Survey firms, coastguards and relief agencies need to send a camera and electronics several hours out, beyond radio range, from places with no runway. They need a heavy-lift fixed-wing drone that takes off and lands vertically. Two people bring it in a van and put it together on site.

It stays in touch through a Ku-band satellite link. It must take a sealed camera gimbal (190 mm ball, 2.1 kg, four M4 on a 50 mm circle) with a free view below. It also takes three 28 V electronics cases of 250 × 206 × 36, 222 × 206 × 46 and 146 × 206 × 68 mm, 5.5 kg together. One outside switch must stop all propellers. The drone flies in rain and stands in the sun.

We are a mid-sized drone maker with machining, sheet-metal, plastics and printing equipment. Suppliers of composites, castings, mouldings, extrusions, spinnings and electronics are within reach.

| Item | Target or limit |
|---|---|
| Volume | 60 a year |
| Take-off mass | 100 kg |
| Payload and fuel within it | 45 kg |
| Hover per flight, full mass | 4 min |
| Wind in hover | 10 m/s, any direction |
| Cruise | 28 m/s for 4 h |
| Limit load | 3.8 g, as for light aircraft |
| Touchdown | 1 m/s sink |
| Standing space, propellers turning | 6.5 m wide, 4 m long |
| Longest piece when packed | 2.5 m |
| Outer wings | on and off without tools |
| Satellite antenna | 30 dBi at 14 GHz; horizon to zenith, all round |
| Surface temperature | up to 50 °C |
| Airframe cost, without drives, electronics and payload | 15,000 dollars |

# The design

**Hovering for minutes, cruising for hours**

I start with power, because hover and cruise ask for different machines. At 100 kg four rotors lift 245 N each. With a diameter of 1,220 mm the induced speed is √(245 / (2 × 1.225 × 1.17)) = 9.2 m/s. At a figure of merit of 0.75 that is 3.0 kW a rotor, or 13 N m at 2,200 rpm. All four take about 14 kW from the battery, 160 A at 89 V.

Four hours of that would be 56 kWh, so a plain multicopter is out. In cruise I allow a lift-to-drag ratio of 9 with the lift propellers stopped: 109 N × 28 m/s / 0.7 = 4.4 kW. Tilting the rotors would save a second drive, but 4.4 kW for 4 h is 18 kWh, some 90 kg of cells. So four fixed electric rotors lift, and a petrol engine with a pusher cruises. The lift units are dead weight in cruise, and I accept that.

Two 44 V, 17 Ah packs in series give 17 / 160 h = 6.4 minutes, or 5.1 using four fifths of the charge. Rotors of 900 mm would draw 217 A and last 3.8 minutes, which fails. At 1,220 mm the front discs end 30 mm ahead of the wing. The direct-drive motors give 25 N m at peak, about 1.9 times hover thrust, but only in short bursts, as that is 7.9 kW from a 7 kW motor. They run on their own bearings without gears.

Each rotor leans 5° outward for yaw. With half the thrust reserve, 110 N, that gives 4 × 110 × sin 5° × 0.856 m = 33 N m. A 10 m/s crosswind on the tail's 0.22 m² of side area, 1.6 m behind the balance point, asks for about 26. That leaves little over, so the rotors on each diagonal turn the same way, and their reaction torque adds 4 × 110 × 13 / 245 = 23 N m, 56 in all. With one hand of propeller to each boom it would cancel out. Each boom therefore takes both hands, and every propeller must be marked with its motor's place, which the model doesn't show yet.

The pusher engine is a 170 cc twin rated at 14 N m at 7,000 rpm, 10 kW, which leaves power to climb. A 600 W generator on its crankshaft feeds the 28 V rail.

**A wing that packs into a van**

A wing split in the middle gives halves of 2.7 m, too long to pack. I make a centre wing of 2.12 m and two outer wings. The joints lie outside the booms, so the lift current never crosses them. Each outer wing slides on by a tube joiner, mates its signal plug blind and is held by one draw latch. The booms, 2.26 m, are the longest pieces. They carry rotors and tail together, and the inverted V-tail joins them behind the pusher.

Wing area is 2.4 m², so cruise needs a lift coefficient of 0.85 and the stall lies near 22 m/s.

Laminated carbon would be the light choice, but every skin would hold a mould and a laminator for hours. The airframe's cost limit decides against it. I form skins of 1.15 mm and pod shells of 1.45 mm from polycarbonate sheet. In the wing such skins would buckle alone, so fluted foam cores back them and aluminium 7075 tubes carry the bending. At 3.8 g, with lift spread evenly over the area, less the weight of wing and booms, the worst place is the 40 × 1 mm outer spar where the joiner ends: 415 N m / 1,165 mm³ = 356 MPa, 0.7 of yield. Even lift overstates the tip's share.

At 60 a year no injection mould pays. Hollow ailerons, tips, tail fittings, servo frames and straps are sintered nylon. Flat ribs and frames are laser-cut laminate, with aluminium where bolts bear. Clamps and motor mounts are milled.

Each boom is a 50 × 1.5 mm tube. Peak thrust of 466 N at 820 mm gives 142 MPa where the inner liner begins. Stiffness sets the size: in hover the front rotor rises 10 mm. The front arm's first bending mode lies near 15 Hz, that of the rear arm with the tail lower. The rotors cross both as they run up, so the shaking has to be measured and the run-up timed to suit.

An aileron at 40 m/s and 20° needs about 980 Pa × 0.0112 m³ × 0.24 = 2.6 N m; its servo holds 4 through a 1:1 link. The ruddervators need far less but share the servo as a common spare.

**A nose full of weight and radio**

Engine and tail pull the balance aft, so both packs, the three cases, the antenna and the camera sit in the nose. The cases form a rack over the packs and lift off whole. That is some 20 kg, 750 N at 3.8 g, and a plastic nose can't hold it. Two aluminium rails run along the keel, and two flat stays hang their front from the wing beam. If the stays take all of it, each pulls 375 / sin 21° = 1.05 kN. On 15.8 mm² beside the eye's hole that is 66 MPa.

The antenna is a spun 340 mm dish: (π × 340 / 21.4)² × 0.6 gives 31.7 dBi. A 300 mm dish gives 30.7 and leaves little for loss in the nose wall. The nose and canopy must pass radio, which also suits polycarbonate. Steppers of 0.27 N m drive through belts, 6:1 in azimuth and 5:1 in elevation. Elevation has 1.3 N m against an estimated 0.2 of imbalance, or 0.75 at 3.8 g. In azimuth, bringing 0.02 kg m² to 60°/s in 0.2 s takes 0.1 N m. Without power the dish sinks on to a buffer.

The four legs are 8 mm aluminium blades that act as springs of about 19 N/mm. If only two touch at 1 m/s, with the rotors still carrying the weight, each sees √(2 × 19,300 × 25) = 980 N. At the outer screw holes, 281 mm from the foot, that is 470 MPa against about 500.

**Petrol beside polycarbonate**

Petrol attacks polycarbonate. The 17-litre polyethylene tank therefore has one opening, in its roof, inside a drained nylon well that also holds the valve and filler. Walls at both ends part the tank's bay from batteries and ignition. The feed crosses the rear bay in an aluminium tube, and vent and drain end low on a rear leg.

Each speed controller has its own 80 A fuse and a pair of leads, 40 A in hover, that run inside wing and boom. Blind-mate plugs part them where the wing meets the pod and the booms. The stop switch opens the battery contactor and the ignition, whatever the autopilot does.

**Building and reaching it**

The rails, frames, tank and electronics are built up in the open, and then the shells close round them. The engine bolts to the firewall through rubbers on both sides, whose flanges can't pull through. Wing, booms, outer wings and tail follow, and the propellers come last. Afterwards the canopy opens the nose, a hatch under the wing reaches the bus bars, a flank hatch reaches the regulator, and each flight servo comes out with its cover.

**Where it stands**

- Take-off mass 100 kg: met only by carrying less. Payload and fuel 45 kg: missed. The empty aircraft should weigh 55 kg; I estimate 65, to be confirmed on the scales. That leaves 35 kg, of which a full tank takes 12.6. Load beyond the named equipment has no bay of its own and must be fixed to the rails. This is the price of avoiding carbon. Is 35 kg enough for the buyer, or should skins, shells and tubes be carbon after all, except where radio must pass, at a cost and a saving still to be worked out?
- Hover 4 min: met, 5.1 by calculation. Wind 10 m/s: to be tested, 56 N m against 26.
- Cruise 28 m/s for 4 h: to be tested. At about 3.5 l/h the tank lasts 4.9 h. The stall is close, so high altitude needs more speed.
- 3.8 g: the spars meet it at 0.7 of yield. Light aircraft must also survive 1.5 times that, 534 MPa against some 570 at break: too close until the true spread of lift is worked out. The cored skins and the bonded joints are to be tested.
- Touchdown 1 m/s: not shown, and to be tested. Two legs reach 0.94 of yield before the screw holes' notch and fatigue are counted. The legs need a wider root, with both worked out.
- Standing space: met, 5.47 × 3.23 m. Longest piece: met, 2.27 m for a boom with its end plug, propellers off. Outer wings without tools: met. Assembly by two people: to be tried, as the rest takes 30 screws.
- Antenna: the drives point it everywhere asked, but a free view down to the horizon all round is missed. Astern the modem's case cuts into the beam up to about 40° of elevation, and abeam the lift units do so up to about 20°. Only a dish above wing, lift units and tail would see all round, at a cost in mass and drag: does the buyer need satellites that low? Gain is to be tested behind the nose wall. The dish clears the canopy by only about 10 mm, from which forming tolerance and flexing in flight have yet to be taken.
- Gimbal and cases: met. The plate takes four M4 on a 50 mm circle, nothing lies under the ball, and the rack is drawn round the cases' full sizes. One stop switch: missed. It stops all propellers, but it sits on the pod's flank under the wing, where a hand must pass the turning discs. It must move to a wing tip, 2.74 − 0.98 − 0.61 = 1.15 m outside them; how a loose contact in the wing joint is kept from stopping them in flight has to be worked out. The model that follows has none of these changes yet, and its release waits for the switch, the legs and the buyer's answers on load and view.
- 50 °C: the ailerons' end gaps take the nylon's growth, 1,110 × 0.0001 × 30 = 3.3 mm, with 4 mm at each end; the skins and rain are to be tested. For the sun the polycarbonate must be a UV-stabilised grade, still to be specified.
- 60 a year: not shown. Forming moulds are the main tooling, but the hours of forming, sintering and assembly must be added up.
- Cost: not costed; the parts list must be priced before release. Formed skins, laser-cut frames and stock tube serve it.

design.py (build123d, millimetres) builds the pieces and their assembly, and ends with product, the parts list, where each made piece names the folder of its shop programs. Its other words: bodies: what moves as one, the first standing still; joins: how the copies of a body hold; joints: a tree, each at 0 in the pose drawn; loops: pins that close a linkage; couples: gears, screws, belts and cables; cables: drawn only; order: each copy with the way it comes from, and how far; show: about six seconds of the product at work; carries: the load of its use; yearly: how many are made in a year; spec: the ratings, loads, sizes and flows of such a product; drives: what moves each axis; tools: tool points with their payload; balances: it walks, flies, swims or balances. Part 1 of 7:

FILE: design.py
"""Lift-plus-cruise VTOL drone of 100 kg. X runs aft from the nose, Y to the right wing, Z up from the floor."""

import math
from bisect import bisect
from collections import defaultdict, namedtuple
from functools import cache

from build123d import *


SKIN, SHELL, GLUE = 1.15, 1.45, 0.15  # skins and pod shells as formed from sheet of 1.2 and 2, and the bond line
RIB_T, WEB_T, HARD_T, JOINT_RIB_T, HARD_RIM, DOUBLER_T, PRINT_WALL, EDGE_WALL = 3, 2, 12, 8, 8, 4, 2, 1.5
EDGE, LAND = 1, SKIN + GLUE / 3  # half the thickness of a trailing edge; a rib's land below the floor of a recess
RECESS_DRAFT = 45  # the walls of the skins' recesses

# Wing; x and z from the leading edge of the centre wing
SPAN, WING_X, WING_Z, CHORD, JOINT_Y = 5470, 1025, 646, 487, 1060
WING_FOIL = (0.13, 0.04)  # thickness and camber: NACA 4413
DIHEDRAL, JOINT_GAP = 1.2, 1
PANEL, TIP_SWEEP, TIP_CHORD = 1560, 24, 356
TIP_ROWS = [(0, TIP_SWEEP, TIP_CHORD), (30, 34, 345), (55, 68, 310), (78, 133, 245), (97, 222, 156), (109, 303, 75), (SPAN / 2 - JOINT_Y - PANEL, 358, 20)]  # y, leading edge, chord
SPAR_X, SPAR_Z, SPAR_D, SPAR_WALL, SPAR_HONED, OUTER_SPAR_D = 176, 18, 50, 2.5, (45.1, 270), 40  # the main spar's ends are honed to this bore and depth
JOINER_D, JOINER_BORE, JOINER_SEAT, JOINER_REACH, JOINER_BEND_R, JOINER_CHAMFER = 44.8, 40.2, 265, 400, 1000, 0.8  # ground; its lengths in the main spar and in the outer wing
SPAR_LINER, OUTER_SPAR, TIP_SPAR_D, TIP_SPAR, SPAR_BUSH_L = (44.8, 1.2, 600), (250, 1010), 25, (930, 1535), 80
REAR_SPAR_X, REAR_SPAR_Z, REAR_SPAR_D, THIN_WALL = 358, 14, 20, 1
OUTER_RIB_YS, CORE_BAYS = (385, 1520), {"Middle": (-88, 88), "Centre": (138, 953), "Inner": (55, 383), "Outer": (387, 798), "Tip": (1002, 1518)}
CORE_ROOF, CORE_WEB, CORE_NOSE, CORE_R, LEAD_WEB_X = 4, 8, 20, 10, 286
FOAM_WEB_T, FOAM_WEBS = 5, {"Middle web": (386, CORE_BAYS["Middle"]), "Centre web": (386, CORE_BAYS["Centre"]), "Trailing web": (430, (-JOINT_Y + 5, JOINT_Y - 5))}  # behind the rear spar they keep the warm skins from rippling
SKIN_JOINT_Y, SKIN_STRAP = 815, (30, 1.5)  # the lower skin is in two lengths, lapped by a strap, so that its hatch can be routed
BOLT_Y, WING_SEATS, WING_SEAT_D, BOLT_SINK = 113, ((142, 43), (393, 16)), 22, 0.5  # x and floor of each recess, the floor's diameter, and the head's seat below the skin
BOOM_SEATS, BOOM_SEAT_D = ((209, 43), (331, 29)), 20
SPACER_D, SPACER_BORE, WING_SPACERS, BEAM_LAND = 12, 6.4, (15, 25), 621  # the bolts clamp metal to metal through spacers
FORK_FOOT, FORK_H, FORK_RELIEF, FORK_HOLE = 12, 36, (16, 0.5), 33  # each boom bolt clamps a fork on two lands, which open at 54 N m of roll
LATCH_X, LATCH_Z, LATCH_POCKET, LATCH_SCREW_Y = 210, 41.5, (26, 84), 7
PLUG_AT, PLUG_D, PIN_AT, PIN_D = (250, 18), 16, (280, 17), 8
DUCT_XS, DUCT_Y, DUCT_D = (243, 271, 299), 29, 22  # the places of the plus, minus and signal plugs
COUPLER_D, SOCKET_Z, SOCKET_H, COUPLER_GAP, COUPLER_L = 19.8, 615, 8, 0.5, 13  # blind-mate pairs at the wing's root, the booms and the tails
COUPLERS = ("Power", "Power", "Signal")
PITOT_AT = (225, 650)
HINGE_X, WEB_X, SKIN_END = 320, 295, 312
AILERON_YS, AILERON_END_GAP, AILERON_SERVO_Y, WIRE_D, WIRE_LAP = (445.5, 1000, PANEL - 4), 4, 946, 3, 20
HINGE_RIB_X, HINGE_ARM = 143, 12  # the middle hinge is the tail of a rib that is threaded on the spar
HATCH_XS, HATCH_YS, HATCH_LEDGE, HATCH_RIM, POST_SIZE, RECEIVER_BAY = (-22, 42), (-42, 31), 11, 8, (9, 8, 9), 60  # a servo's hatch, from its shaft and its ears
ARM, LINK, ARM_Y = 28, 80, 13  # servo arm and horn, pushrod, the arm above the servo's ears

# Booms and lift units; the units' sizes are from the boom's axis under the motor
BOOM_Y, BOOM_Z, BOOM_D, BOOM_WALL, BOOM_XS = 978, 590, 50, 1.5, (338, 2595)
ROTOR_XS, CANT, ROTOR_D = (385, 2097), 5, 1220
ROTOR_ANGLES = {"front right": 42, "front left": 138, "rear right": 124, "rear left": 49}
CLAMP_BORE, CLAMP_W, CLAMP_T, CLAMP_SCREW_Y, CLAMP_GAP, CLAMP_EAR = BOOM_D + 0.1, 73, 12, 32, 1, 11
MOUNT_L, MOUNT_TOP, MOUNT_SCREW_X, MOUNT_SEAT, MOUNT_WINDOW, CAP_EAR = 90, 33, 36, 25, 36, 7
MOTOR_D, MOTOR_H, MOTOR_PCD, PROP_PCD, HUB_H = 104, 70, 60, 31, 18
ESC_XS, ESC_Z, ESC_CLAMP_XS, ESC_DUCT_X = (60, 186), 28, (115, 165), 85
SADDLE_TOP, SADDLE_NECK, COLLAR_L, COLLAR_D = 42, 15, 75, 56
LOCK_XS, LOCK_BAR, LOCK_BAR_R = (2535, 2571), (56, 10, 8), 22.7  # two screws draw a bar in each tail's spigot against the boom's bore
BOOM_LINER_XS, BOOM_LINER_BORE, BOOM_HOLE_D, LOCK_PIN_D, LOCK_PIN_L, MOUNT_PIN_X = (1205, 1385), 42, 20, 4, 10, 30  # the liner bridges the sockets' holes; pins set the cant
ROTOR_PLATE, COUNTERSINK = (50, 4), 9  # the clamp plate lies flush in a lift propeller's hub
LIFT_BLADE = [(12, 48, 14, 0, 0), (64, 51, 14, 2, 0), (120, 62, 14, 11, 0), (180, 85, 12, 17, 0), (260, 96, 10, 20, 1), (340, 89, 8, 19, 6), (440, 64, 6, 13, 15), (540, 43, 4, 7, 21), (590, 35, 3, 5, 21),
              (ROTOR_D / 2, 30, 2.5, 4, 20)]  # radius, chord, thickness, twist, rise

# Tail; y runs along a panel from the boom's axis
TAIL_SLOPE, TAIL_L, TAIL_TE, TAIL_CHORDS, TAIL_FOIL = 29.4, 1045, 2950, (250, 176), (0.14, 0)
TAIL_SKIN_YS, TAIL_END = (34, 1005), 3000
TAIL_HINGE_X, TAIL_WEB_X, TAIL_SKIN_END, TAIL_SPAR_X, TAIL_SPAR_D = 2892, 2878, 2886.5, 2864, 16
TAIL_SERVO_YS, TAIL_DUCT, RUDDER_L, RUDDER_END_GAP, RUDDER_R = (400, 794), (2830, 2, 14), 387, 1.5, 8.6
BLISTER_X, BLISTER_D, BLISTER_H, APEX_SCREW_XS, APEX_LAP, SPIGOT_L, STUB = 2820, 70, 11, (2799, 2900), 28, 90, 28
TAIL_GROWTH = 3  # the tail's spar and wire are bonded at the root alone, and the skins grow along them
NOSE_STRAP, NOSE_STRAP_YS = (10, 1.2), {"A": (63, 346), "B": (351, 740), "C": (745, 976)}  # depth and wall of the straps that lap the tail's leading edge

# Pod. A row: x; belly's height, half width and radius; crease's height, half width and radius; lean of the flank; top's height and radius
NOSE_ROWS = [(0, 523, 9, 6, 532, 11, 8, 6, 546, 7), (6, 503, 22, 16, 527, 28, 25, 6, 559, 19), (20, 478, 38, 28, 523, 49, 45, 6, 574, 35), (60, 434, 66, 48, 519, 88, 80, 6, 605, 62),
             (130, 386, 100, 64, 519, 132, 120, 5, 652, 98), (220, 355, 134, 68, 522, 173, 150, 4, 711, 140), (320, 344, 156, 62, 524, 199, 170, 3, 759, 173), (425, 343, 166, 52, 524, 206, 170, 3, 786, 182),
             (540, 343, 171, 42, 518, 207, 150, 4, 796, 170), (700, 343, 173, 32, 503, 204, 100, 8, 778, 130), (860, 343, 173, 26, 492, 200, 40, 13, 740, 84), (1040, 343, 166, 26, 492, 198, 30, 14, 703, 52),
             (1150, 343, 157, 26, 492, 193, 30, 14, 701, 46)]
BODY_ROWS = [(700, 343, 173, 32, 503, 204, 100, 8, 627, 5), (860, 343, 173, 26, 492, 200, 40, 13, 627, 5), (1040, 343, 166, 26, 492, 198, 30, 14, 627, 5), (1300, 343, 141, 26, 492, 183, 30, 13, 627, 5), (1505, 343, 126, 26, 492, 165, 30, 11, 627, 6),
             (1560, 346, 124, 26, 492, 160, 30, 10, 624, 9), (1700, 363, 118, 28, 492, 146, 30, 8, 615, 20), (1880, 395, 112, 32, 492, 128, 30, 4, 602, 35)]
POD_END, POD_END_R, BELLY_Z, CROWN = 1869, 5, 343, 2  # the belly and the top slope away from the middle by CROWN degrees
SEAM_Z, SEAM_SLOPE, CUT_AT, CUT_LEAN = 535, 5, (959, 492), 30  # the canopy's seam at the nose; the slanted joint of nose and body
SCOOP_X, SCOOP_Y, SCOOP_R, SCOOP_SLANT = 1725, 144, 50, 16
CANOPY_TRIM = [(1020, 230), (1020, 156), (1085, 128), (1134, 98)]  # its rear edge from above, which lies over the wing
CANOPY_LATCH_X, HATCH = 825, (1179.5, 1408, 106, 8)  # the opening under the wing: from, to, half width, corner
FRAME_T, BULKHEAD_X, FIREWALL_X, FIREWALL_T, BEAM_T, BEAM_Z, BEAM_SCREWS = 3, 1042, 1853, 6, 15, 594, (-92, -70, 70, 92)
RAIL, RAIL_WALL, RAIL_Y, RAIL_TOP, RAIL_XS = 20, 1.5, 93, 378, (486, 1580)
RAIL_PLUG_L, RAIL_SPACERS, CLEAT_L = 10, (20, 25), 24  # plugs shut the rails at their ends and in the vapour wall; bolts cross them on their neutral axis, through spacers
STAY, STAY_X, STAY_Z, STAY_EYE, STAY_BEND_R = (14, 2), 552, 601, 18, 10
LEG_PITCH = 44  # each leg is bolted to two beams, so that it bears a push along the aircraft
LEG_TIP_R = 10  # a leg's corners inside its rubber shoe
LEG_XS, LEG_T, LEG_WS, LEG_BEND_R, LEG_FLAT, LEG_L, LEG_BEND, LEG_SCREW_YS = (772, 1470), 8, (68, 54), 48, (4, 71), 385, 57, (20, 52)
TANK_XS, TANK_W, TANK_H, TANK_R, TANK_WALL, TANK_DRAFT = (1105, 1560), 250, 174, 28, 3, 1.5
TANK_WALL_X, REAR_WALL_X, TANK_PLAY, CHOCK = 1097, 1574, 5, (36, 40, 1)  # the walls at both ends of the tank's bay, the tank's room to swell, and its chocks' width, height and play
NECK_AT, NECK_HOLE, NECK_D, NECK_BORE, NECK_H, HEAD_SEAL, HEAD_T = (1485, 40), 50, 56, 44, 22, 1.6, 4  # the tank's one opening, in its roof
HEAD_PORTS, PORT_Z, HOSE_D, BARB_L = {"feed": (-9, 0), "fill": (9, 0), "vent": (7, -13), "level": (-7, 13)}, 590, 7, 10  # every joint of the fuel lines lies above the fuel
WELL_X, WELL_Y, WELL_Z, WELL_WALL, WELL_HOLE, LID = 1433, -74, 558, 1.5, 62, (1443, 1543, -68, 96, 10)  # the drained well round the neck, and its lid in the pod's top
FUEL_VALVE_AT, FUEL_VALVE, FUEL_VALVE_PITCH, FILLER_CUP = (1527, -30, 567), (30, 20, 30), 30, (36, 14)
DOWNPIPE_X, DOWNPIPE_YS, HOSE_TIES, HOSE_END = 1565.5, {"vent": 52, "drain": 30}, {"Upper hose tie": 110, "Lower hose tie": 220}, 245  # both hoses end low on the right rear leg
CONDUIT, CONDUIT_BEND_R, CONDUIT_PATH = (12, 1), 36, [(1570, -30, PORT_Z), (1610, -30, PORT_Z), (1810, 30, 423), (1863, 30, 423)]  # it sheathes the feed hose through the rear bay
SERVICE_AT, SERVICE_SIZE, SERVICE_SCREWS, SERVICE_FRAME = (1655, 548), (120, 78, 8), (50, 29), 8.5  # the hatch in the right flank
AIR_HOLE_D, NOSE_INLETS, NOSE_OUTLETS = 24, [(x, 100) for x in (350, 385, 420)], [(1070, y) for y in (34, 64, 124)]  # in each half of the belly
REAR_INLETS, TANK_VENTS = [(x, y) for x in (1610, 1640, 1670) for y in (40, 72)], [(1130, 40), (1535, 40)]  # the rear bay draws its air on the right, and the tank's bay is aired on the left
DRAINS, DRAIN_D, SHIELD_T = ((1200, 24), (1400, 24)), 6, 0.5
FAN, DISH_FAN, NOSE_FAN_AT = (60, 25, 50, 4.5), (40, 10, 32, 3.4), (-145, 455)  # side, depth, pitch and hole
STRAP_W, STRAP_T, SEAL_XS = 44, 2, {"front": (110, 806), "rear": (844, 1000)}  # straps back the pod's bonded seams, and a lip the canopy's
SEAM_STRIPS = {"Chin strip": (60, 154), "Nose keel strip": (498, 743), "Leg keel strip": (757, 787), "Middle keel strip": (801, 846), "Front keel strip": (902, 1441), "Rear keel strip": (1499, 1851),
               "Spine strip": (1577, 1851)}
HOOK_XS, HOOK_T, HOOK_SLOPE, NOSE_BAR_XS, NOSE_BAR_Z = (50, 100), 8, 35, (84, 92, 100), 522  # the canopy's catch in the nose
TRAY_Z, DECK_LIP, SHELF_Z, BAR_W, BAR_T = 562, 12, 412, 14, 5
BOARD_AT, BOARD_SIZE, BOARD_LIFT = (1373, 0), (64, 150), 10
BOARD_HOLES = [(x, y) for x in (-28, 28) for y in (-71, 71)] + [(0, -24), (0, 24)]
BOARD_PLUGS = {"supply": (14, 64), "autopilot": (-11, 62), "right wing": (-22, DUCT_Y), "left wing": (-22, -DUCT_Y), "engine": (22, -DUCT_Y), "sensors": (21, -47), "stop": (-4, -44), "coil": (-14, -62), "rack": (14, -64)}

# Rack
RACK_Y, RACK_T, RACK_POSTS, RACK_BARS, RACK_TAB = RAIL_Y + RAIL / 2, 3, (647, 880, 1028), (446, 494), (755, 34)
CASES = {"Antenna controller": (635, 885, 440, 476, 0), "Modem": (650, 872, 488, 534, 1), "Payload computer": (890, 1036, 440, 508, 0)}  # from, to, underside, top, bar
PACK_X, PACK_SIZE, PACK_STRAP_XS, TANK_STRAP_XS = 655, (360, 100, 54), (830, 950), (1230, 1380)
PACK_PLUG, PACK_POLE_ZS, RACK_STUD, RACK_SLIDE = (20, 22, 36), (407, 423), (4.2, 8, 5), 15  # the rack hangs on four studs and two thumb screws, and lifts off the packs
SERVICE_PLUG_AT, SERVICE_PLUG, SERVICE_PLUG_PITCH, EAR_T = (753, 150), (56, 26, 52), 72, 4  # it links the two packs, and stands free beside the rack
CONTACTOR_AT, CONTACTOR, CONTACTOR_PITCH, CONTACTOR_STUDS = (885, 145), (58, 52), 68, (26.7, 4, 14)  # its M8 studs' pitch, pad and length
TRAY_WING_XS, TRAY_WING_Y = (700, 815, 896, 936), 170  # the battery tray carries both on its right

# Engine; x from its flange, z from the crankshaft
ENGINE_X, ENGINE_Z, ENGINE_SQUARE = 1879, 492, 96
MOUNT_RUBBER, MOUNT_PILOT, MOUNT_CORE, MOUNT_FLANGE, MOUNT_HOLE = (24, 18), 18, 10, (28, 2), 32  # each bolt squeezes a rubber on either side of the firewall, and its flanges can't pass the hole
CYLINDER_XS, SILENCER_AT, THROTTLE_AT = {-1: 46, 1: 66}, (95, -77), (30, -68)
GENERATOR_X, HUB_X, BACKPLATE_T, PUSHER_H, PUSHER_D, PUSHER_ANGLE, PUSHER_PCD, SPINNER_D, SPINNER_L, WASHER_D = 106, 172, 4, 28, 760, 36.5, 29, 104, 88, 46
MAGNET_RING_X, MAGNET_RING, HUB_PLAY, HUB_SHOULDER = GENERATOR_X + 0.5, (40, 50, 18), 0.03, (44, 2)  # the generator's rotor slides on to the hub, up to a shoulder in a recess of the crankcase
RING_COLLAR, RING_SCREW_ANGLES, HUB_FLAT_R, HUB_FLAT_W = 8, (-45, 45), 19, 6  # two set screws in the rotor's collar bear on sunk flats of the hub
PUSHER_BLADE = [(10, 36, 20, 6, 0), (40, 40, 20, 14, 0), (80, 52, 17, 26, 0), (130, 62, 14, 27, 0), (200, 62, 10, 20, 0), (280, 52, 7, 15, 0), (350, 38, 4, 12, 0), (PUSHER_D / 2, 24, 3, 11, 0)]
REAR_DUCTS, REAR_DUCT_D, CARBURETTOR_BARB = ((-16, 426), (18, 548), (-18, 548)), 20, (37, 34, -80)

# Dish; the pedestal's sizes are from the azimuth axis on the floor
DISH_X, FLOOR_Z, FLOOR_T, ELEVATION_Z, ELEVATION = 425, RAIL_TOP - RAIL, 4, 212, 41
DISH_D, DISH_DEPTH, DISH_T, DISH_BACK, DISH_FLAT = 340, 58, 1, 30, 30
FEED_L, SPLASH_D, GUIDE_D, GUIDE_BORE, GUIDE_L, CRADLE_TOP = 100, 58, 22, 18, 80, 12  # a round waveguide of 18 passes from 9.8 GHz up
PEDESTAL_D, PEDESTAL_H, LUG_R, LUG_PCD, PLATE_PCD = 76, 30, 54, 94, 60
AZ_BEARING, AZ_BEARING_ZS, EL_BEARING, SEAT_FIT = (25, 37, 7), (16, 29), (12, 21, 5), 0.01  # 6805 and 6801, on m5 shafts and in N7 bores
TABLE_Z, TABLE_T, SPINDLE_D, SPINDLE_BORE, SPINDLE_PCD, PULLEY_PCD, TABLE_HOLE = 51, 6, 34, 14, 24, 48, 12
YOKE_Y, YOKE_T, YOKE_SCREW_XS, EL_MOTOR_ANGLE = 58, 8, (-6, 90), -56
EL_BUFFER, EL_STOPS = (4.3, 14, 10), {1: (-11, -29), -1: (26, 3)}  # a buffer inside each cheek, placed from the elevation axis, meets the cradle just past an end of its travel; without power the dish rests on the right one
PINION, AZ_TEETH, EL_TEETH, AZ_BELT, EL_BELT, NEMA_PITCH = 16, 96, 80, 252, 320, 31  # GT2 belts and NEMA 17 flanges
CRADLE_W, CRADLE_PCD = 2 * YOKE_Y - 4, 44

# Camera
PAN_X, BALL_AT, BALL_R, CAMERA_HOLE = 240, (-24, 250), 93, 45
CAMERA_PLATE, CAMERA_Z, DAMPER, DAMPER_AT, BEARER_Y, BEARER_T, GIMBAL_PCD = (160, 148), 383, 15, (64, 61), 46, 8, 50
CAMERA_SLOTS, CHEEK_COVER, ROLL_SEAMS, CAMERA_SEAM = (56, 56, 18), 55, (114, 151), 1.2  # radius, angle and width of the plates' slots; the seams of the cheeks' covers and of the roll motor

PITCH = {2.5: 0.45, 3: 0.5, 4: 0.7, 5: 0.8, 6: 1, 8: 1.25, 12: 1, 16: 1, 19: 1, 56: 2}
BASE = (Align.CENTER, Align.CENTER, Align.MIN)
CUT, KEEP = Mode.SUBTRACT, Mode.INTERSECT
UP, DOWN, AFT, FORE, RIGHT, LEFT = (0, 0, 1), (0, 0, -1), (1, 0, 0), (-1, 0, 0), (0, 1, 0), (0, -1, 0)
FLIP, HALF_TURN = Rot(180, 0, 0), Rot(0, 0, 180)
Bore = namedtuple("Bore", "at way d depth thread", defaults=[0])  # thread: the length that is tapped


# ---------------------------------------------------------------- features

def sin(a):
    return math.sin(math.radians(a))


def cos(a):
    return math.cos(math.radians(a))


def tan(a):
    return math.tan(math.radians(a))


def circle_of(pcd, count, start=45):
    return [(pcd / 2 * cos(start + 360 * k / count), pcd / 2 * sin(start + 360 * k / count)) for k in range(count)]


def corners(x, y):
    return [(i * x, j * y) for i in (-1, 1) for j in (-1, 1)]


def at_height(spots, z):
    return [(x, y, z) for x, y in spots]


def block(x0, x1, y0, y1, z0, z1, mode=Mode.ADD):
    with Locations(((x0 + x1) / 2, (y0 + y1) / 2, (z0 + z1) / 2)):
        Box(abs(x1 - x0), abs(y1 - y0), abs(z1 - z0), mode=mode)


def peg(d, at, way, length, mode=Mode.ADD):
    with Locations(Plane(at, z_dir=way)):
        Cylinder(d / 2, length, align=BASE, mode=mode)


def drill(bores):
    holes = []
    for at, way, d, depth, thread in bores:
        steps = [(d, thread), (d - PITCH[d], depth)][:1 + (depth > thread)] if thread else [(d, depth)]
        holes += [Solid.make_cylinder(size / 2, length, Plane(at, z_dir=way)) for size, length in steps]
    if holes:
        add(holes, mode=CUT)


def turned(profile, plane=Plane.XZ, axis=Axis.Z, mode=Mode.ADD):
    with BuildSketch(plane) as half:
        Polygon(*profile, align=None)
    revolve(half.sketch, axis, mode=mode)


def rounded(points):
    """A face through (x, y) or (x, y, corner radius)."""
    with BuildSketch() as shape:
        Polygon(*[p[:2] for p in points], align=None)
        for x, y, radius in (p for p in points if len(p) > 2):
            fillet(shape.vertices().sort_by_distance((x, y, 0))[0], radius)
    face = shape.face()
    return face if face.normal_at().Z > 0 else -face


def both_sides(half):
    """A face from the points of its right half."""
    return rounded(half + [(-x, *rest) for x, *rest in half[::-1] if x])


def plate(sketch, thickness, centred=False):
    with BuildPart() as part:
        extrude(sketch, thickness / (1 + centred), both=centred)
    return part.part


def other_hand(part):
    with BuildPart() as mirrored:
        add(part.mirror(Plane.XZ))
    return mirrored.part


def barb(at, way):
    """A stem for a hose of 4 bore, with its ridge at the tip."""
    with Locations(Plane(at, z_dir=way)):
        Cylinder(2.3, BARB_L - 3, align=BASE)
        with Locations((0, 0, BARB_L - 3)):
            Cone(2.8, 2.2, 3, align=BASE)
        Cylinder(1.4, BARB_L, align=BASE, mode=CUT)


def make_tube(d, wall, length, bores=()):
    with BuildPart() as tube:
        Cylinder(d / 2, length, align=BASE)
        Cylinder(d / 2 - wall, length, align=BASE, mode=CUT)
        drill(bores)
    return tube.part


def make_rod(d, length):
    with BuildPart() as rod:
        Cylinder(d / 2, length, align=BASE)
    return rod.part


# ---------------------------------------------------------------- aerofoils

Station = namedtuple("Station", "y nose chord foil")


def centre_at(y):
    return Station(y, 0, CHORD, WING_FOIL)


def outer_at(y):
    return Station(y, TIP_SWEEP * y / PANEL, CHORD + (TIP_CHORD - CHORD) * y / PANEL, WING_FOIL)


def tail_at(y):
    chord = TAIL_CHORDS[0] + (TAIL_CHORDS[1] - TAIL_CHORDS[0]) * y / TAIL_L
    return Station(y, TAIL_TE - chord, chord, TAIL_FOIL)


def height(station, x, side):
    """The upper (1) or lower (-1) surface of a NACA four-digit section at x."""
    (thick, camber), s = station.foil, max(x - station.nose, 0) / station.chord
    half = 5 * thick * (0.2969 * math.sqrt(s) - 0.126 * s - 0.3516 * s**2 + 0.2843 * s**3 - 0.1036 * s**4)
    mean = camber / 0.16 * (0.8 * s - s * s) if s < 0.4 else camber / 0.36 * (0.2 + 0.8 * s - s * s)
    return station.chord * (mean + side * half) + side * EDGE * s


def middle(station, x):
    return (height(station, x, 1) + height(station, x, -1)) / 2


def surface(station, side, inset=0, reach=1, start=0):
    """That surface as a spline from start to reach (parts of the chord), moved inward by inset."""
    points = []
    for k in range(17):
        u = math.sqrt(start) + (math.sqrt(reach) - math.sqrt(start)) * k / 16
        here, ahead = (Vector(x := station.nose + station.chord * v * v, station.y, height(station, x, side)) for v in (u, u + 1e-6))
        way = (ahead - here).normalized() if u else Vector(0, 0, side)
        points.append(here + Vector(way.Z, 0, -way.X) * side * inset)
    return Edge.make_spline(points, parameters=list(range(17)))


def foil_wire(station, inset=0, reach=1):
    upper, lower = (surface(station, side, inset, reach) for side in (1, -1))
    return Wire([upper, Edge.make_line(upper @ 1, lower @ 1), lower])


def foil_body(stations, inset=0, reach=1):
    return Solid.make_loft([foil_wire(s, inset, reach) for s in stations], ruled=len(stations) < 4)


def foil_half(stations, side, inset=0, reach=1):
    """What lies between one surface and the chord's plane; an inset room passes that plane."""
    wires = []
    for station in stations:
        curve = surface(station, side, inset, reach)
        floor = [Vector(p.X, p.Y, -side * 3 * bool(inset)) for p in (curve @ 1, curve @ 0)]
        points = [curve @ 1, *floor, curve @ 0][:4 if inset else 3]
        wires.append(Wire([curve, *(Edge.make_line(a, b) for a, b in zip(points, points[1:]))]))
    return Solid.make_loft(wires, ruled=True)


def foil_plug(stations, end_x, inset=SKIN + GLUE):
    """What fills the skins as far back as end_x."""
    return foil_body(stations, inset, 0.9).split(Plane((end_x, 0, 0), z_dir=FORE))


def trim_to_seam(side):
    """Takes half of the bond line off a skin where it meets the other."""
    split(bisect_by=Plane((0, 0, side * GLUE / 2), z_dir=(0, 0, side)))


def recess(x, y, floor, size, grow):
    """A dished pocket in a skin: its floor is round, or oblong if size is a pair."""
    wider = grow * tan(RECESS_DRAFT / 2)
    with BuildPart() as pocket:
        with BuildSketch(Plane((x, y, floor - grow))):
            if isinstance(size, tuple):
                RectangleRounded(size[0] + 2 * wider, size[1] + 2 * wider, 3 + wider)
            else:
                Circle(size / 2 + wider)
        extrude(amount=20, taper=-RECESS_DRAFT)
        fillet(pocket.faces().sort_by(Axis.Z)[0].edges(), 3 + grow)
    return pocket.part


def rib_sketch(station, x0, x1, holes=(), windows=(), seats=(), rim=6, feet=()):
    """A rib in its flat: holes (x, z, d), windows (from, to), flats under the skin's recesses (x, floor, width), and flats for the spacers (x, z)."""
    with BuildSketch() as rib:
        add(Face(Plane.XZ.to_local_coords(foil_wire(station._replace(y=0), SKIN + GLUE, 0.94))))
        with Locations(((x0 + x1) / 2, 0)):
            Rectangle(x1 - x0, 200, mode=KEEP)
        for x, z, d in holes:
            with Locations((x, z)):
                Circle(d / 2, mode=CUT)
        for a, b in windows:
            top, bottom = min(height(station, x, 1) for x in (a, b)) - rim, max(height(station, x, -1) for x in (a, b)) + rim
            with Locations(((a + b) / 2, (top + bottom) / 2)):
                RectangleRounded(b - a, round(top - bottom), min((top - bottom) / 3, 8), mode=CUT)
        for x, floor, width in seats:
            foot = width / 2 + 2  # a land in the middle bears, and the corners are relieved
            add(Pos(x, floor - LAND) * both_sides([(foot - 6, 0), (foot - 4.5, -1), (foot, -1, 3), (foot + 20 * tan(RECESS_DRAFT), 19)]), mode=CUT)
        for x, z in feet:
            add(Pos(x, z) * both_sides([(SPACER_D / 2 + 2, -20), (SPACER_D / 2 + 2, 0, 1.5)]), mode=CUT)
    return rib.sketch


def rib(sketch, thickness, bores=()):
    with BuildPart() as part:
        extrude(Plane.XZ * sketch, thickness / 2, both=True)
        drill(bores)
    return part.part


def web(stations, x, bonds=(GLUE, GLUE), thickness=WEB_T):
    """A strip that stands between the skins, its front face at x."""
    ends = [(s.y, height(s, x + thickness * (side * (height(s, x + 1, side) - height(s, x, side)) < 0), side) - side * (SKIN + bond)) for side, bond, row in zip((-1, 1), bonds, (stations, stations[::-1])) for s in row]
    return plate(Plane.YZ.offset(x) * rounded(ends), thickness)


def fixed_edge(at, y0, y1, web_x, skin_end, wire):
    """The hollow trailing edge beside a control surface; its tongue is bonded between the skins."""
    with BuildPart() as edge:
        add(foil_body([at(y0), at(y1)]).split(Plane((skin_end + GLUE, 0, 0), z_dir=AFT)))
        add(foil_plug([at(y0), at(y1)], skin_end + 2).split(Plane((web_x + WEB_T + GLUE, 0, 0), z_dir=AFT)))
        for inset, reach, x in ((SKIN + EDGE_WALL, 0.9, web_x + WEB_T + 2), (EDGE_WALL, 0.95, skin_end + 3)):
            add(foil_body([at(y0 - 1), at(y1 - 12)], inset, reach).split(Plane((x, 0, 0), z_dir=AFT)), mode=CUT)
        peg(WIRE_D + 0.2, wire.position, wire.direction, 40, CUT)
    return edge.part


def flap_wire(y, nose, top, bottom, inset=0):
    """A control surface's section: a round nose about x = nose, and two arcs through (x, z) points that close toward the trailing edge."""
    upper, lower = ([Vector(x, y, z - side * inset) for x, z in row] for side, row in ((1, top), (-1, bottom)))
    front = Vector(nose - (upper[0].Z - lower[0].Z) / 2, y, (upper[0].Z + lower[0].Z) / 2)
    return Wire([Edge.make_three_point_arc(lower[0], front, upper[0]), Edge.make_spline(upper), Edge.make_line(upper[-1], lower[-1]), Edge.make_spline(lower[::-1])])


def horn(hinge):
    """The lever under a control surface; hinge lies on its axis, in the plane of the servo's ears."""
    with BuildPart() as lever:
        with BuildSketch(Plane.XZ.offset(-ARM_Y - 3)):
            add(rounded([(3, -5), (-5, -ARM - 4.5, 4), (4, -ARM - 4.5, 4), (26, -3)]))
            with Locations((0, -ARM)):
                Circle(1.6, mode=CUT)
        extrude(amount=4)
    return hinge * lever.part


def make_hinge_lug(reach):
    with BuildPart() as lug:
        with BuildSketch(Plane.XZ):
            Circle(4.5)
            Rectangle(reach, 9, align=(Align.MAX, Align.CENTER))
            Circle(WIRE_D / 2 + 0.1, mode=CUT)
        extrude(amount=2, both=True)
        block(-reach, 2.5 - reach, -12, 12, -4.5, 4.5)
    return lug.part


# ---------------------------------------------------------------- wing

HINGE_ZS = [middle(outer_at(y), HINGE_X) for y in (AILERON_YS[0], AILERON_YS[2])]
HINGE_DROOP = math.degrees(math.atan2(HINGE_ZS[1] - HINGE_ZS[0], AILERON_YS[2] - AILERON_YS[0]))
CENTRE_SPAR_L, AILERON_WIRE_L = 2 * (JOINT_Y - JOINT_GAP), PANEL - AILERON_YS[0] + 2 * WIRE_LAP
RIB_PASS = 2 * GLUE  # play of a tube in a rib
SPACER_HOLE, COUPLER_HOLE = SPACER_D + RIB_PASS, COUPLER_D + 0.4


def aileron_hinge(y):
    return Pos(HINGE_X, y, HINGE_ZS[0] + (y - AILERON_YS[0]) * tan(HINGE_DROOP)) * Rot(HINGE_DROOP, 0, 0)


def centre_recesses(grow):
    return [*(recess(x, s * y, floor, d, grow) for seats, y, d in ((WING_SEATS, BOLT_Y, WING_SEAT_D), (BOOM_SEATS, BOOM_Y, BOOM_SEAT_D)) for x, floor in seats for s in (1, -1)),
            *(recess(LATCH_X, s * JOINT_Y, LATCH_Z, LATCH_POCKET, grow) for s in (1, -1))]


def centre_stations(past):
    ys = (BOLT_Y + 40, BOOM_Y - 40, JOINT_Y + past)
    return [centre_at(y) for y in sorted(s * y for y in ys for s in (1, -1))]


def centre_mould(side, past=0):
    with BuildPart() as outside:
        add(foil_half(centre_stations(past), side, reach=1.004 if past else 1))
        if side > 0:
            add(centre_recesses(0), mode=CUT)
    return outside.part


def centre_skin_bores(side):
    """The bolts' heads pass the upper skin, the spacers and forks the lower one, and all bear on the ribs."""
    holes = [(x, s * y, floor, 12 if side > 0 else d) for seats, y, d in ((WING_SEATS, BOLT_Y, SPACER_HOLE), (BOOM_SEATS, BOOM_Y, FORK_HOLE)) for x, floor in seats for s in (1, -1)]
    if side > 0:
        return [Bore((x, y, floor + 1), DOWN, d, 5) for x, y, floor, d in holes + [(LATCH_X, s * (JOINT_Y - LATCH_SCREW_Y), LATCH_Z, 4.5) for s in (1, -1)]]
    holes += [(x, s * y, 0, DUCT_D) for x in DUCT_XS for y in (DUCT_Y, BOOM_Y) for s in (1, -1)] + [(*PITOT_AT, 0, 8.5)]
    return [Bore((x, y, height(centre_at(0), x, -1) - 2), UP, d, 6) for x, y, _, d in holes]


def make_centre_skin(side):
    with BuildPart() as room:
        add(foil_half(centre_stations(1), side, SKIN, 1.004))
        if side > 0:
            add(centre_recesses(SKIN), mode=CUT)
    with BuildPart() as skin:
        add(centre_mould(side))
        trim_to_seam(side)
        add(room.part, mode=CUT)
        drill(centre_skin_bores(side))
    return skin.part


UPPER_SKIN_YS, ROOT_SKIN_YS, LOWER_SKIN_YS = (JOINT_GAP, PANEL), (JOINT_GAP, SKIN_JOINT_Y - GLUE), (SKIN_JOINT_Y, PANEL)


def outer_mould(side, ys, past=0):
    with BuildPart() as outside:
        add(foil_half([outer_at(ys[0] - past), outer_at(ys[1] + past)], side))
        if side > 0:
            add(recess(LATCH_X, 0, LATCH_Z, LATCH_POCKET, 0), mode=CUT)
    return outside.part


OUTER_SKIN_BORES = [Bore((LATCH_X, LATCH_SCREW_Y, LATCH_Z + 1), DOWN, 4.5, 5)]


@cache
def make_outer_skin(side, ys):
    with BuildPart() as room:
        add(foil_half([outer_at(ys[0] - 1), outer_at(ys[1] + 1)], side, SKIN, 0.95))
        if side > 0:
            add(recess(LATCH_X, 0, LATCH_Z, LATCH_POCKET, SKIN), mode=CUT)
    with BuildPart() as skin:
        add(outer_mould(side, ys))
        split(bisect_by=Plane((SKIN_END, 0, 0), z_dir=FORE))
        trim_to_seam(side)
        add(room.part, mode=CUT)
        if side > 0:
            drill(OUTER_SKIN_BORES)
        if ys == LOWER_SKIN_YS:
            extrude(Pos(0, 0, -30) * hatch_outline(AILERON_BAY), 30, mode=CUT)
    return skin.part


@cache
def make_skin_strap():
    wide, thick = SKIN_STRAP
    with BuildPart() as strap:
        add(foil_plug([outer_at(SKIN_JOINT_Y + s * wide / 2) for s in (-1, 1)], WEB_X - GLUE))
        split(bisect_by=Plane.XY, keep=Keep.BOTTOM)
        add(foil_body([outer_at(SKIN_JOINT_Y + s * wide) for s in (-1, 1)], SKIN + GLUE + thick, 0.9), mode=CUT)
    return strap.part


SPAR_HOLES = [(SPAR_X, SPAR_Z, SPAR_D + RIB_PASS), (REAR_SPAR_X, REAR_SPAR_Z, REAR_SPAR_D + RIB_PASS)]
ROOT_RIB_BORES = [Bore((x, 0, floor), DOWN, 6.6, floor + 18) for x, floor in WING_SEATS]
BOOM_RIB_BORES = [Bore((x, 0, floor), DOWN, 6.6, floor + 14) for x, floor in BOOM_SEATS]
LATCH_BORE = Bore((LATCH_X, 0, LATCH_Z - LAND), DOWN, 4, 14, 10)
JOINT_HOLES = [(*PLUG_AT, PLUG_D + 0.2), (*PIN_AT, PIN_D + 0.3)]
OUTER_ROOT_HOLES = [(SPAR_X, SPAR_Z, JOINER_D + RIB_PASS), *((x, z - LATCH_SCREW_Y * tan(DIHEDRAL), d) for x, z, d in JOINT_HOLES)]  # in line with the centre wing's
FORK_Z = BOOM_Z + SADDLE_TOP - WING_Z
FORK_SLOT, FORK_BORE = (-HARD_T / 2 - GLUE, HARD_T / 2 + DOUBLER_T + 1.5 * GLUE), Bore((0, 0, FORK_FOOT), DOWN, 6.6, FORK_FOOT)
LATCH_SEAT, BOOM_RIB_XS, DOUBLER_DUCT = [(LATCH_X, LATCH_Z, LATCH_POCKET[0])], (135, 385), (PLUG_AT[0] + 7, 15, 10)


def core_limits(bay, rear):
    """A core's stations, and the x of its front and rear."""
    centre = bay in ("Middle", "Centre")
    spar = {"Inner": JOINER_D, "Outer": OUTER_SPAR_D + 1, "Tip": OUTER_SPAR_D + 1}.get(bay, SPAR_D) / 2 + GLUE
    stations = [(centre_at if centre else outer_at)(y) for y in CORE_BAYS[bay]]
    return (stations, SPAR_X + spar, (REAR_SPAR_X - REAR_SPAR_D / 2 if centre else WEB_X) - GLUE) if rear else (stations, 0, SPAR_X - spar)


def core_flutes(bay, rear):
    """The flutes under a core, which also guide the leads: for each, at both stations, the (x, z) of its roof's two corners."""
    stations, x0, x1 = core_limits(bay, rear)

    def roofs(station):
        start, end = x0 + CORE_WEB if rear else station.nose + CORE_NOSE, x1 - CORE_WEB
        webs = [LEAD_WEB_X] * (x1 > WEB_X) if rear else [(start + end) / 2]
        corners = [(x, height(station, x, 1) - SKIN - GLUE - CORE_ROOF) for x in (start, *(x + s * CORE_WEB / 2 for x in webs for s in (-1, 1)), end)]
        return list(zip(corners[::2], corners[1::2]))

    return list(zip(*map(roofs, stations)))


@cache
def make_core(bay, rear):
    """Foam under the upper skin, ahead of the main spar or behind it, with webs to the lower one; the nose cores also back the leading edge's seam."""
    stations, x0, x1 = core_limits(bay, rear)
    with BuildPart() as core:
        add(foil_plug(stations, x1))
        if rear:
            split(bisect_by=Plane((x0, 0, 0), z_dir=AFT))
        for flute in core_flutes(bay, rear):
            loft([Plane.XZ.offset(-station.y) * rounded([(a[0], -30), (b[0], -30), (*b, CORE_R), (*a, CORE_R)]) for station, (a, b) in zip(stations, flute)], ruled=True, mode=CUT)
    return core.part


def make_foam_web(name):
    """It is cut a little high, so that the sloping skins bed into it."""
    x, ys = FOAM_WEBS[name]
    return web([centre_at(y) for y in ys], x, (0, -0.3), FOAM_WEB_T)


def make_root_rib():
    feet = [(x, BEAM_LAND + length - WING_Z) for (x, _), length in zip(WING_SEATS, WING_SPACERS)]
    return rib(rib_sketch(centre_at(0), 105, 425, SPAR_HOLES, [(228, 312)], [(x, z - BOLT_SINK, WING_SEAT_D) for x, z in WING_SEATS], HARD_RIM, feet), HARD_T, ROOT_RIB_BORES)


def make_boom_rib():
    with BuildSketch() as outline:
        add(rib_sketch(centre_at(0), *BOOM_RIB_XS, SPAR_HOLES, seats=[(x, z, BOOM_SEAT_D) for x, z in BOOM_SEATS], feet=[(x, FORK_Z + FORK_FOOT) for x, _ in BOOM_SEATS]))
        add(rounded([(228, -20), (312, -20), (312, 26, 6), (228, 34, 8)]), mode=CUT)  # the leads drop through here into the boom
    return rib(outline.sketch, HARD_T, BOOM_RIB_BORES)


def make_boom_doubler():
    """Bridges the boom rib's cut-out, and takes the rotors' pitching moment to the main spar."""
    return rib(rib_sketch(centre_at(0), *BOOM_RIB_XS, SPAR_HOLES + [DOUBLER_DUCT], seats=[(x, z - 1.5, BOOM_SEAT_D + 3) for x, z in BOOM_SEATS],
                          feet=[(x, FORK_Z + FORK_FOOT + 0.5) for x, _ in BOOM_SEATS]), DOUBLER_T)


def make_boom_fork():
    """Stands on a boom's saddle; its cheeks are bonded to the boom rib and its doubler, and give them the rotors' rolling moment."""
    with BuildPart() as fork:
        Box(CLAMP_T, 2 * SADDLE_NECK, FORK_H, align=BASE)
        block(-CLAMP_T, CLAMP_T, *FORK_SLOT, FORK_FOOT, FORK_H, CUT)
        Box(CLAMP_T, *FORK_RELIEF, align=BASE, mode=CUT)
        drill([FORK_BORE])
    return fork.part


def make_end_rib():
    return rib(rib_sketch(centre_at(0), 55, 380, SPAR_HOLES + JOINT_HOLES, [(70, 142), (294, 338)], LATCH_SEAT, HARD_RIM), JOINT_RIB_T, [LATCH_BORE])


def make_outer_root_rib():
    return rib(rib_sketch(outer_at(LATCH_SCREW_Y + JOINT_RIB_T / 2), 25, WEB_X - GLUE, OUTER_ROOT_HOLES, [(40, 144)], LATCH_SEAT, HARD_RIM), JOINT_RIB_T, [LATCH_BORE])


def make_outer_rib(k):
    y = OUTER_RIB_YS[k]
    tube = JOINER_D if y < JOINER_REACH else TIP_SPAR_D
    return rib(rib_sketch(outer_at(y + RIB_T / 2), -1, WEB_X - GLUE, [(SPAR_X, SPAR_Z, tube + RIB_PASS)], [(50, 140), (212, 282)]), RIB_T)


HINGE_Z = aileron_hinge(AILERON_YS[1]).position.Z
HINGE_BORE = Bore((HINGE_X, RIB_T / 2, HINGE_Z), LEFT, WIRE_D + 0.2, RIB_T)


def make_aileron_lug():
    """A rib on the outer spar, whose arm reaches through the web to the ailerons' wire."""
    with BuildSketch() as outline:
        add(rib_sketch(outer_at(AILERON_YS[1] + RIB_T / 2), HINGE_RIB_X, WEB_X - GLUE, [(SPAR_X, SPAR_Z, OUTER_SPAR_D + RIB_PASS)], [(212, 282)]))
        with Locations((HINGE_X, HINGE_Z)):
            Circle(4.5)
            add(rounded([(WEB_X - HINGE_X - 1, -HINGE_ARM / 2), (WEB_X - HINGE_X + WEB_T, -HINGE_ARM / 2), (0, -4.5), (0, 4.5), (WEB_X - HINGE_X + WEB_T, HINGE_ARM / 2), (WEB_X - HINGE_X - 1, HINGE_ARM / 2)]))
    return rib(outline.sketch, RIB_T, [HINGE_BORE])

def make_spar_bush():
    return make_ring(TIP_SPAR_D + RIB_PASS, OUTER_SPAR_D - 2 * THIN_WALL - RIB_PASS, SPAR_BUSH_L)


SERVO_CASE, SERVO_AXIS, SERVO_EARS = (40.4, 20, 26.7), 10.1, [(10.1 + i * 24.75, j * 5) for i in (-1, 1) for j in (-1, 1)]  # standard servo, from its shaft


def servo_window(x, z, way=1):
    with BuildSketch() as window:
        with Locations((x + way * SERVO_AXIS, z)):
            Rectangle(SERVO_CASE[0] + 0.6, SERVO_CASE[1] + 0.5)
    return window.sketch


Bay = namedtuple("Bay", "at shaft start")  # a servo's bay: the panel's stations, the place of the shaft in the plane of the ears, and the y at which the hatch begins
AILERON_BAY = Bay(outer_at, aileron_hinge(AILERON_SERVO_Y) * Pos(-LINK, 0, 0), AILERON_SERVO_Y + HATCH_YS[0] - RECEIVER_BAY)
TAIL_BAYS = [Bay(tail_at, Pos(TAIL_HINGE_X - LINK, y, 0), y + HATCH_YS[0]) for y in TAIL_SERVO_YS]


def hatch_box(bay):
    x, y, _ = bay.shaft.position
    return x + HATCH_XS[0], x + HATCH_XS[1], bay.start, y + HATCH_YS[1]


def hatch_outline(bay, grow=0, shorten=0):
    x0, x1, y0, y1 = hatch_box(bay)
    with BuildSketch() as outline:
        with Locations(((x0 + x1) / 2, (y0 + y1) / 2)):
            RectangleRounded(x1 - x0 + 2 * grow, y1 - y0 + 2 * grow - 2 * shorten, 4 + max(grow, 0))
    return outline.sketch


def hatch_ledge(bay):
    """The height of the cover's flat back."""
    x0, x1, y0, y1 = hatch_box(bay)
    return round(max(height(bay.at(y), x, -1) for x in (x0, x1) for y in (y0, y1)) + 2, 1)


def hatch_screws(bay):
    """The seats of the cover's screws."""
    x0, x1, y0, y1 = hatch_box(bay)
    return [(x, y, hatch_ledge(bay) - 1.8) for x in (x0 + 8, x1 - 8) for y in (y0 + HATCH_LEDGE / 2, y1 - HATCH_LEDGE / 2)]


def bay_rib_y(bay):
    return bay.start - HATCH_RIM - GLUE - RIB_T / 2


def bay_body(bay, inset):
    _, _, y0, y1 = hatch_box(bay)
    return foil_body([bay.at(y0 - 20), bay.at(y1 + 20)], inset, 0.9)


@cache
def make_servo_frame(bay):
    """Bonded inside the lower skin and to a rib; the cover lies on its ledges."""
    ledge = hatch_ledge(bay)
    with BuildPart() as frame:
        extrude(Pos(0, 0, ledge + 7) * hatch_outline(bay, HATCH_RIM), -30)
        add(bay_body(bay, SKIN + GLUE), mode=KEEP)
        extrude(Pos(0, 0, ledge) * hatch_outline(bay), -30, mode=CUT)
        extrude(Pos(0, 0, ledge) * hatch_outline(bay, 0, HATCH_LEDGE), 10, mode=CUT)
        drill(Bore((x, y, ledge), UP, 4, 7) for x, y, _ in hatch_screws(bay))
        if bay.at is tail_at:
            peg(TAIL_SPAR_D + 1, (TAIL_SPAR_X, 0, 0), RIGHT, TAIL_L, CUT)
    return frame.part


@cache
def make_servo_cover(bay):
    """Lies flush in the lower skin, and carries the servo on two posts."""
    ledge, (x, y, z), (wide, thick, top) = hatch_ledge(bay), bay.shaft.position, POST_SIZE
    with BuildPart() as cover:
        extrude(Pos(0, 0, ledge) * hatch_outline(bay, -0.4), -30)
        add(bay_body(bay, 0), mode=KEEP)
        with Locations(bay.shaft):
            with Locations(*[(SERVO_AXIS + s * (SERVO_CASE[0] + wide + 0.6) / 2, -thick / 2, top) for s in (1, -1)]):
                Box(wide, thick, z + top - ledge + 1, align=(Align.CENTER, Align.CENTER, Align.MAX))
        drill(Bore(tuple((bay.shaft * Pos(u, 0, v)).position), tuple(-bay.shaft.y_axis.direction), 2.3, thick) for u, v in SERVO_EARS)
        with BuildSketch(Plane((x, y + ARM_Y + 1.5, ledge))):
            SlotOverall(34, 7)
        extrude(amount=-20, mode=CUT)
        drill(Bore(at, way, d, 10) for at in hatch_screws(bay) for way, d in ((UP, 3.4), (DOWN, 6.6)))
    return cover.part


def make_aileron_servo_rib():
    return rib(rib_sketch(outer_at(bay_rib_y(AILERON_BAY) + RIB_T / 2), -1, WEB_X - GLUE, [(SPAR_X, SPAR_Z, OUTER_SPAR_D + RIB_PASS)], [(50, 140), (212, 282)]), RIB_T)


def make_main_spar():
    with BuildPart() as spar:
        add(make_tube(SPAR_D, SPAR_WALL, CENTRE_SPAR_L))
        for z, way in ((0, UP), (CENTRE_SPAR_L, DOWN)):
            peg(SPAR_HONED[0], (0, 0, z), way, SPAR_HONED[1], CUT)
    return spar.part


def make_wing_joiner():
    with BuildPart() as joiner:
        with BuildLine() as path:
            FilletPolyline((0, -JOINER_SEAT, 0), (0, 0, 0), (0, JOINER_REACH * cos(DIHEDRAL), JOINER_REACH * sin(DIHEDRAL)), radius=JOINER_BEND_R)
        with BuildSketch(Plane.XZ.offset(JOINER_SEAT)):
            Circle(JOINER_D / 2)
            Circle(JOINER_BORE / 2, mode=CUT)
        sweep(path=path.wire())
        chamfer([face.outer_wire().edge() for face in joiner.faces().filter_by(GeomType.PLANE)], JOINER_CHAMFER)
    return joiner.part


@cache
def make_wing_web():
    with BuildPart() as strip:
        add(web([outer_at(JOINT_GAP + (PANEL - 1 - JOINT_GAP) * k / 4) for k in range(5)], WEB_X, (0.12, GLUE / 2)))
        with Locations((WEB_X, AILERON_YS[1], HINGE_Z)):
            Box(4 * WEB_T, RIB_T + 0.6, HINGE_ARM + 0.6, mode=CUT)
    return strip.part


@cache
def make_trailing_edge():
    hinge = aileron_hinge(AILERON_YS[0] - AILERON_END_GAP + 0.5)
    return fixed_edge(outer_at, JOINT_GAP, AILERON_YS[0] - AILERON_END_GAP, WEB_X, SKIN_END, Axis(hinge.position, -hinge.y_axis.direction))


@cache
def make_aileron(k):
    def section(y, inset=0):
        station = outer_at(y)
        xs = [HINGE_X + (station.nose + station.chord - 12 * inset - HINGE_X) * i / 4 for i in range(5)]
        return flap_wire(y, HINGE_X, *([(x, height(station, x, side)) for x in xs] for side in (1, -1)), inset)

    y0, y1 = AILERON_YS[k:k + 2]
    hinge, joint = aileron_hinge(y0 - 1), AILERON_YS[1]
    with BuildPart() as aileron:
        add(Solid.make_loft([section(y0), section(y1)], True))
        add(Solid.make_loft([section(y0 + (8 if k else 5), 1.5), section(y1 - (5 if k else 62), 1.5)], True), mode=CUT)
        block(WEB_X, HINGE_X + 6, joint - 2.5, joint + 2.5, -20, 50, CUT)  # room for the middle lug
        peg(WIRE_D + 0.25, hinge.position, hinge.y_axis.direction, y1 - y0 + 2, CUT)
        peg(9, (hinge * Pos(16, 0, -1.5)).position, hinge.y_axis.direction, y1 - y0 + 2, CUT)  # lets the powder out
        if k == 0:
            add(horn(aileron_hinge(AILERON_SERVO_Y)))
            peg(9, (hinge * Pos(16, 0, -1.5)).position, hinge.y_axis.direction, y1 - y0 + 2, CUT)
    return aileron.part


@cache
def make_wing_tip():
    rows = [Station(PANEL + GLUE + y - GLUE * bool(y), nose, chord, WING_FOIL) for y, nose, chord in TIP_ROWS]
    hinge = aileron_hinge(PANEL)
    with BuildPart() as tip:
        add(foil_body(rows))
        add(foil_plug([outer_at(PANEL - 15), outer_at(PANEL + 1)], WEB_X - GLUE))
        add(foil_plug([outer_at(PANEL - 16), outer_at(PANEL + 8)], WEB_X - 6, 5), mode=CUT)
        add(foil_body([rows[0]._replace(y=PANEL + 5), *(row._replace(y=row.y - 2) for row in rows[1:4])], 1.8, 0.88), mode=CUT)
        peg(8, (hinge * Pos(0, 1, 0)).position, hinge.y_axis.direction, 24)
        peg(WIRE_D + 0.2, hinge.position, hinge.y_axis.direction, 22, CUT)
    return tip.part


def make_pylon():
    axis_z = BOOM_Z - WING_Z
    with BuildPart() as pylon:
        with BuildSketch(Plane.XY.offset(axis_z + 15)):
            add(rounded([(14, -18, 17), (380, -18, 60), (430, -4, 3), (430, 4, 3), (380, 18, 60), (14, 18, 17)]))
            for a, b in ((20, 104), (107, 190), (350, 384)):
                with Locations(((a + b) / 2, 0)):
                    RectangleRounded(b - a, 30, 12, mode=CUT)
        extrude(amount=44)
        add(foil_body([centre_at(-30), centre_at(30)], -GLUE / 3), mode=CUT)
        peg(BOOM_D + 0.3, (0, 0, axis_z), AFT, CHORD, CUT)
        for x, _ in BOOM_SEATS:
            room = both_sides([(20, axis_z), (20, FORK_Z - 12), (SADDLE_NECK + 0.5, FORK_Z - 7), (SADDLE_NECK + 0.5, FORK_Z + FORK_H)])
            extrude(Plane.YZ.offset(x) * room, CLAMP_T / 2 + 0.5, both=True, mode=CUT)
        drill(Bore((x, 0, axis_z), UP, COUPLER_HOLE, 60) for x in DUCT_XS)
        block(DUCT_XS[0] - 14, DUCT_XS[2] + 14, -14, 14, axis_z, SOCKET_Z + SOCKET_H + COUPLER_GAP - WING_Z, CUT)  # room for the boom's sockets
    return pylon.part


def make_plug_holder():
    """Bonded under the centre wing, over the pod's hatch; it holds the six plugs."""
    with BuildPart() as holder:
        with BuildSketch(Plane((DUCT_XS[1], 0, SOCKET_Z + SOCKET_H + 5 - WING_Z))):
            RectangleRounded(DUCT_XS[2] - DUCT_XS[0] + 30, 2 * DUCT_Y + 30, 12)
            RectangleRounded(DUCT_XS[2] - DUCT_XS[0] + 10, 2 * DUCT_Y - 30, 6, mode=CUT)
        extrude(amount=20)
        add(foil_body([centre_at(-60), centre_at(60)], -GLUE / 3), mode=CUT)
        drill(Bore((x, s * DUCT_Y, 0), DOWN, COUPLER_HOLE, 30) for x in DUCT_XS for s in (1, -1))
    return holder.part


# ---------------------------------------------------------------- tail

RUDDER_YS = [y + ARM_Y + 1 for y in TAIL_SERVO_YS]  # the middle of each ruddervator, where its horn stands
RUDDER_JOINT = sum(RUDDER_YS) / 2
APEX_Y, APEX_Z = BOOM_Y - TAIL_L * cos(TAIL_SLOPE), BOOM_Z + TAIL_L * sin(TAIL_SLOPE)
TAIL = Pos(0, -BOOM_Y, BOOM_Z) * Rot(TAIL_SLOPE, 0, 0)
TAIL_SPAR_YS = (TAIL_SKIN_YS[0] - 6, TAIL_SKIN_YS[1] + 25)
TAIL_WIRE_YS = (RUDDER_YS[0] - RUDDER_L / 2 - 15, TAIL_SKIN_YS[1] + 20)


def blister(y, inset=0):
    radius = (BLISTER_D**2 / 4 + BLISTER_H**2) / (2 * BLISTER_H)
    centre = (BLISTER_X, y - 8, height(tail_at(y), BLISTER_X, 1) + BLISTER_H - radius)
    return (Pos(*centre) * Rot(90, 0, 0) * Solid.make_sphere(radius - inset)).split(Plane.XY.offset(4 + inset))


def tail_mould(side, past=0):
    with BuildPart() as outside:
        add(foil_half([tail_at(TAIL_SKIN_YS[0] - past), tail_at(TAIL_SKIN_YS[1] + past)], side))
        if side > 0:
            add([blister(y) for y in TAIL_SERVO_YS])
    return outside.part


@cache
def make_tail_skin(side):
    with BuildPart() as room:
        add(foil_half([tail_at(TAIL_SKIN_YS[0] - 1), tail_at(TAIL_SKIN_YS[1] + 1)], side, SKIN, 0.95))
        if side > 0:
            add([blister(y, SKIN) for y in TAIL_SERVO_YS])
    with BuildPart() as skin:
        add(tail_mould(side))
        split(bisect_by=Plane((TAIL_SKIN_END, 0, 0), z_dir=FORE))
        trim_to_seam(side)
        add(room.part, mode=CUT)
        for bay in TAIL_BAYS * (side < 0):
            extrude(Pos(0, 0, -30) * hatch_outline(bay), 30, mode=CUT)
    return skin.part


def make_tail_rib(k):
    return rib(rib_sketch(tail_at(bay_rib_y(TAIL_BAYS[k]) + RIB_T / 2), 0, TAIL_WEB_X - GLUE, [(TAIL_SPAR_X, 0, TAIL_SPAR_D + RIB_PASS), (2782, 0, 9), TAIL_DUCT]), RIB_T)
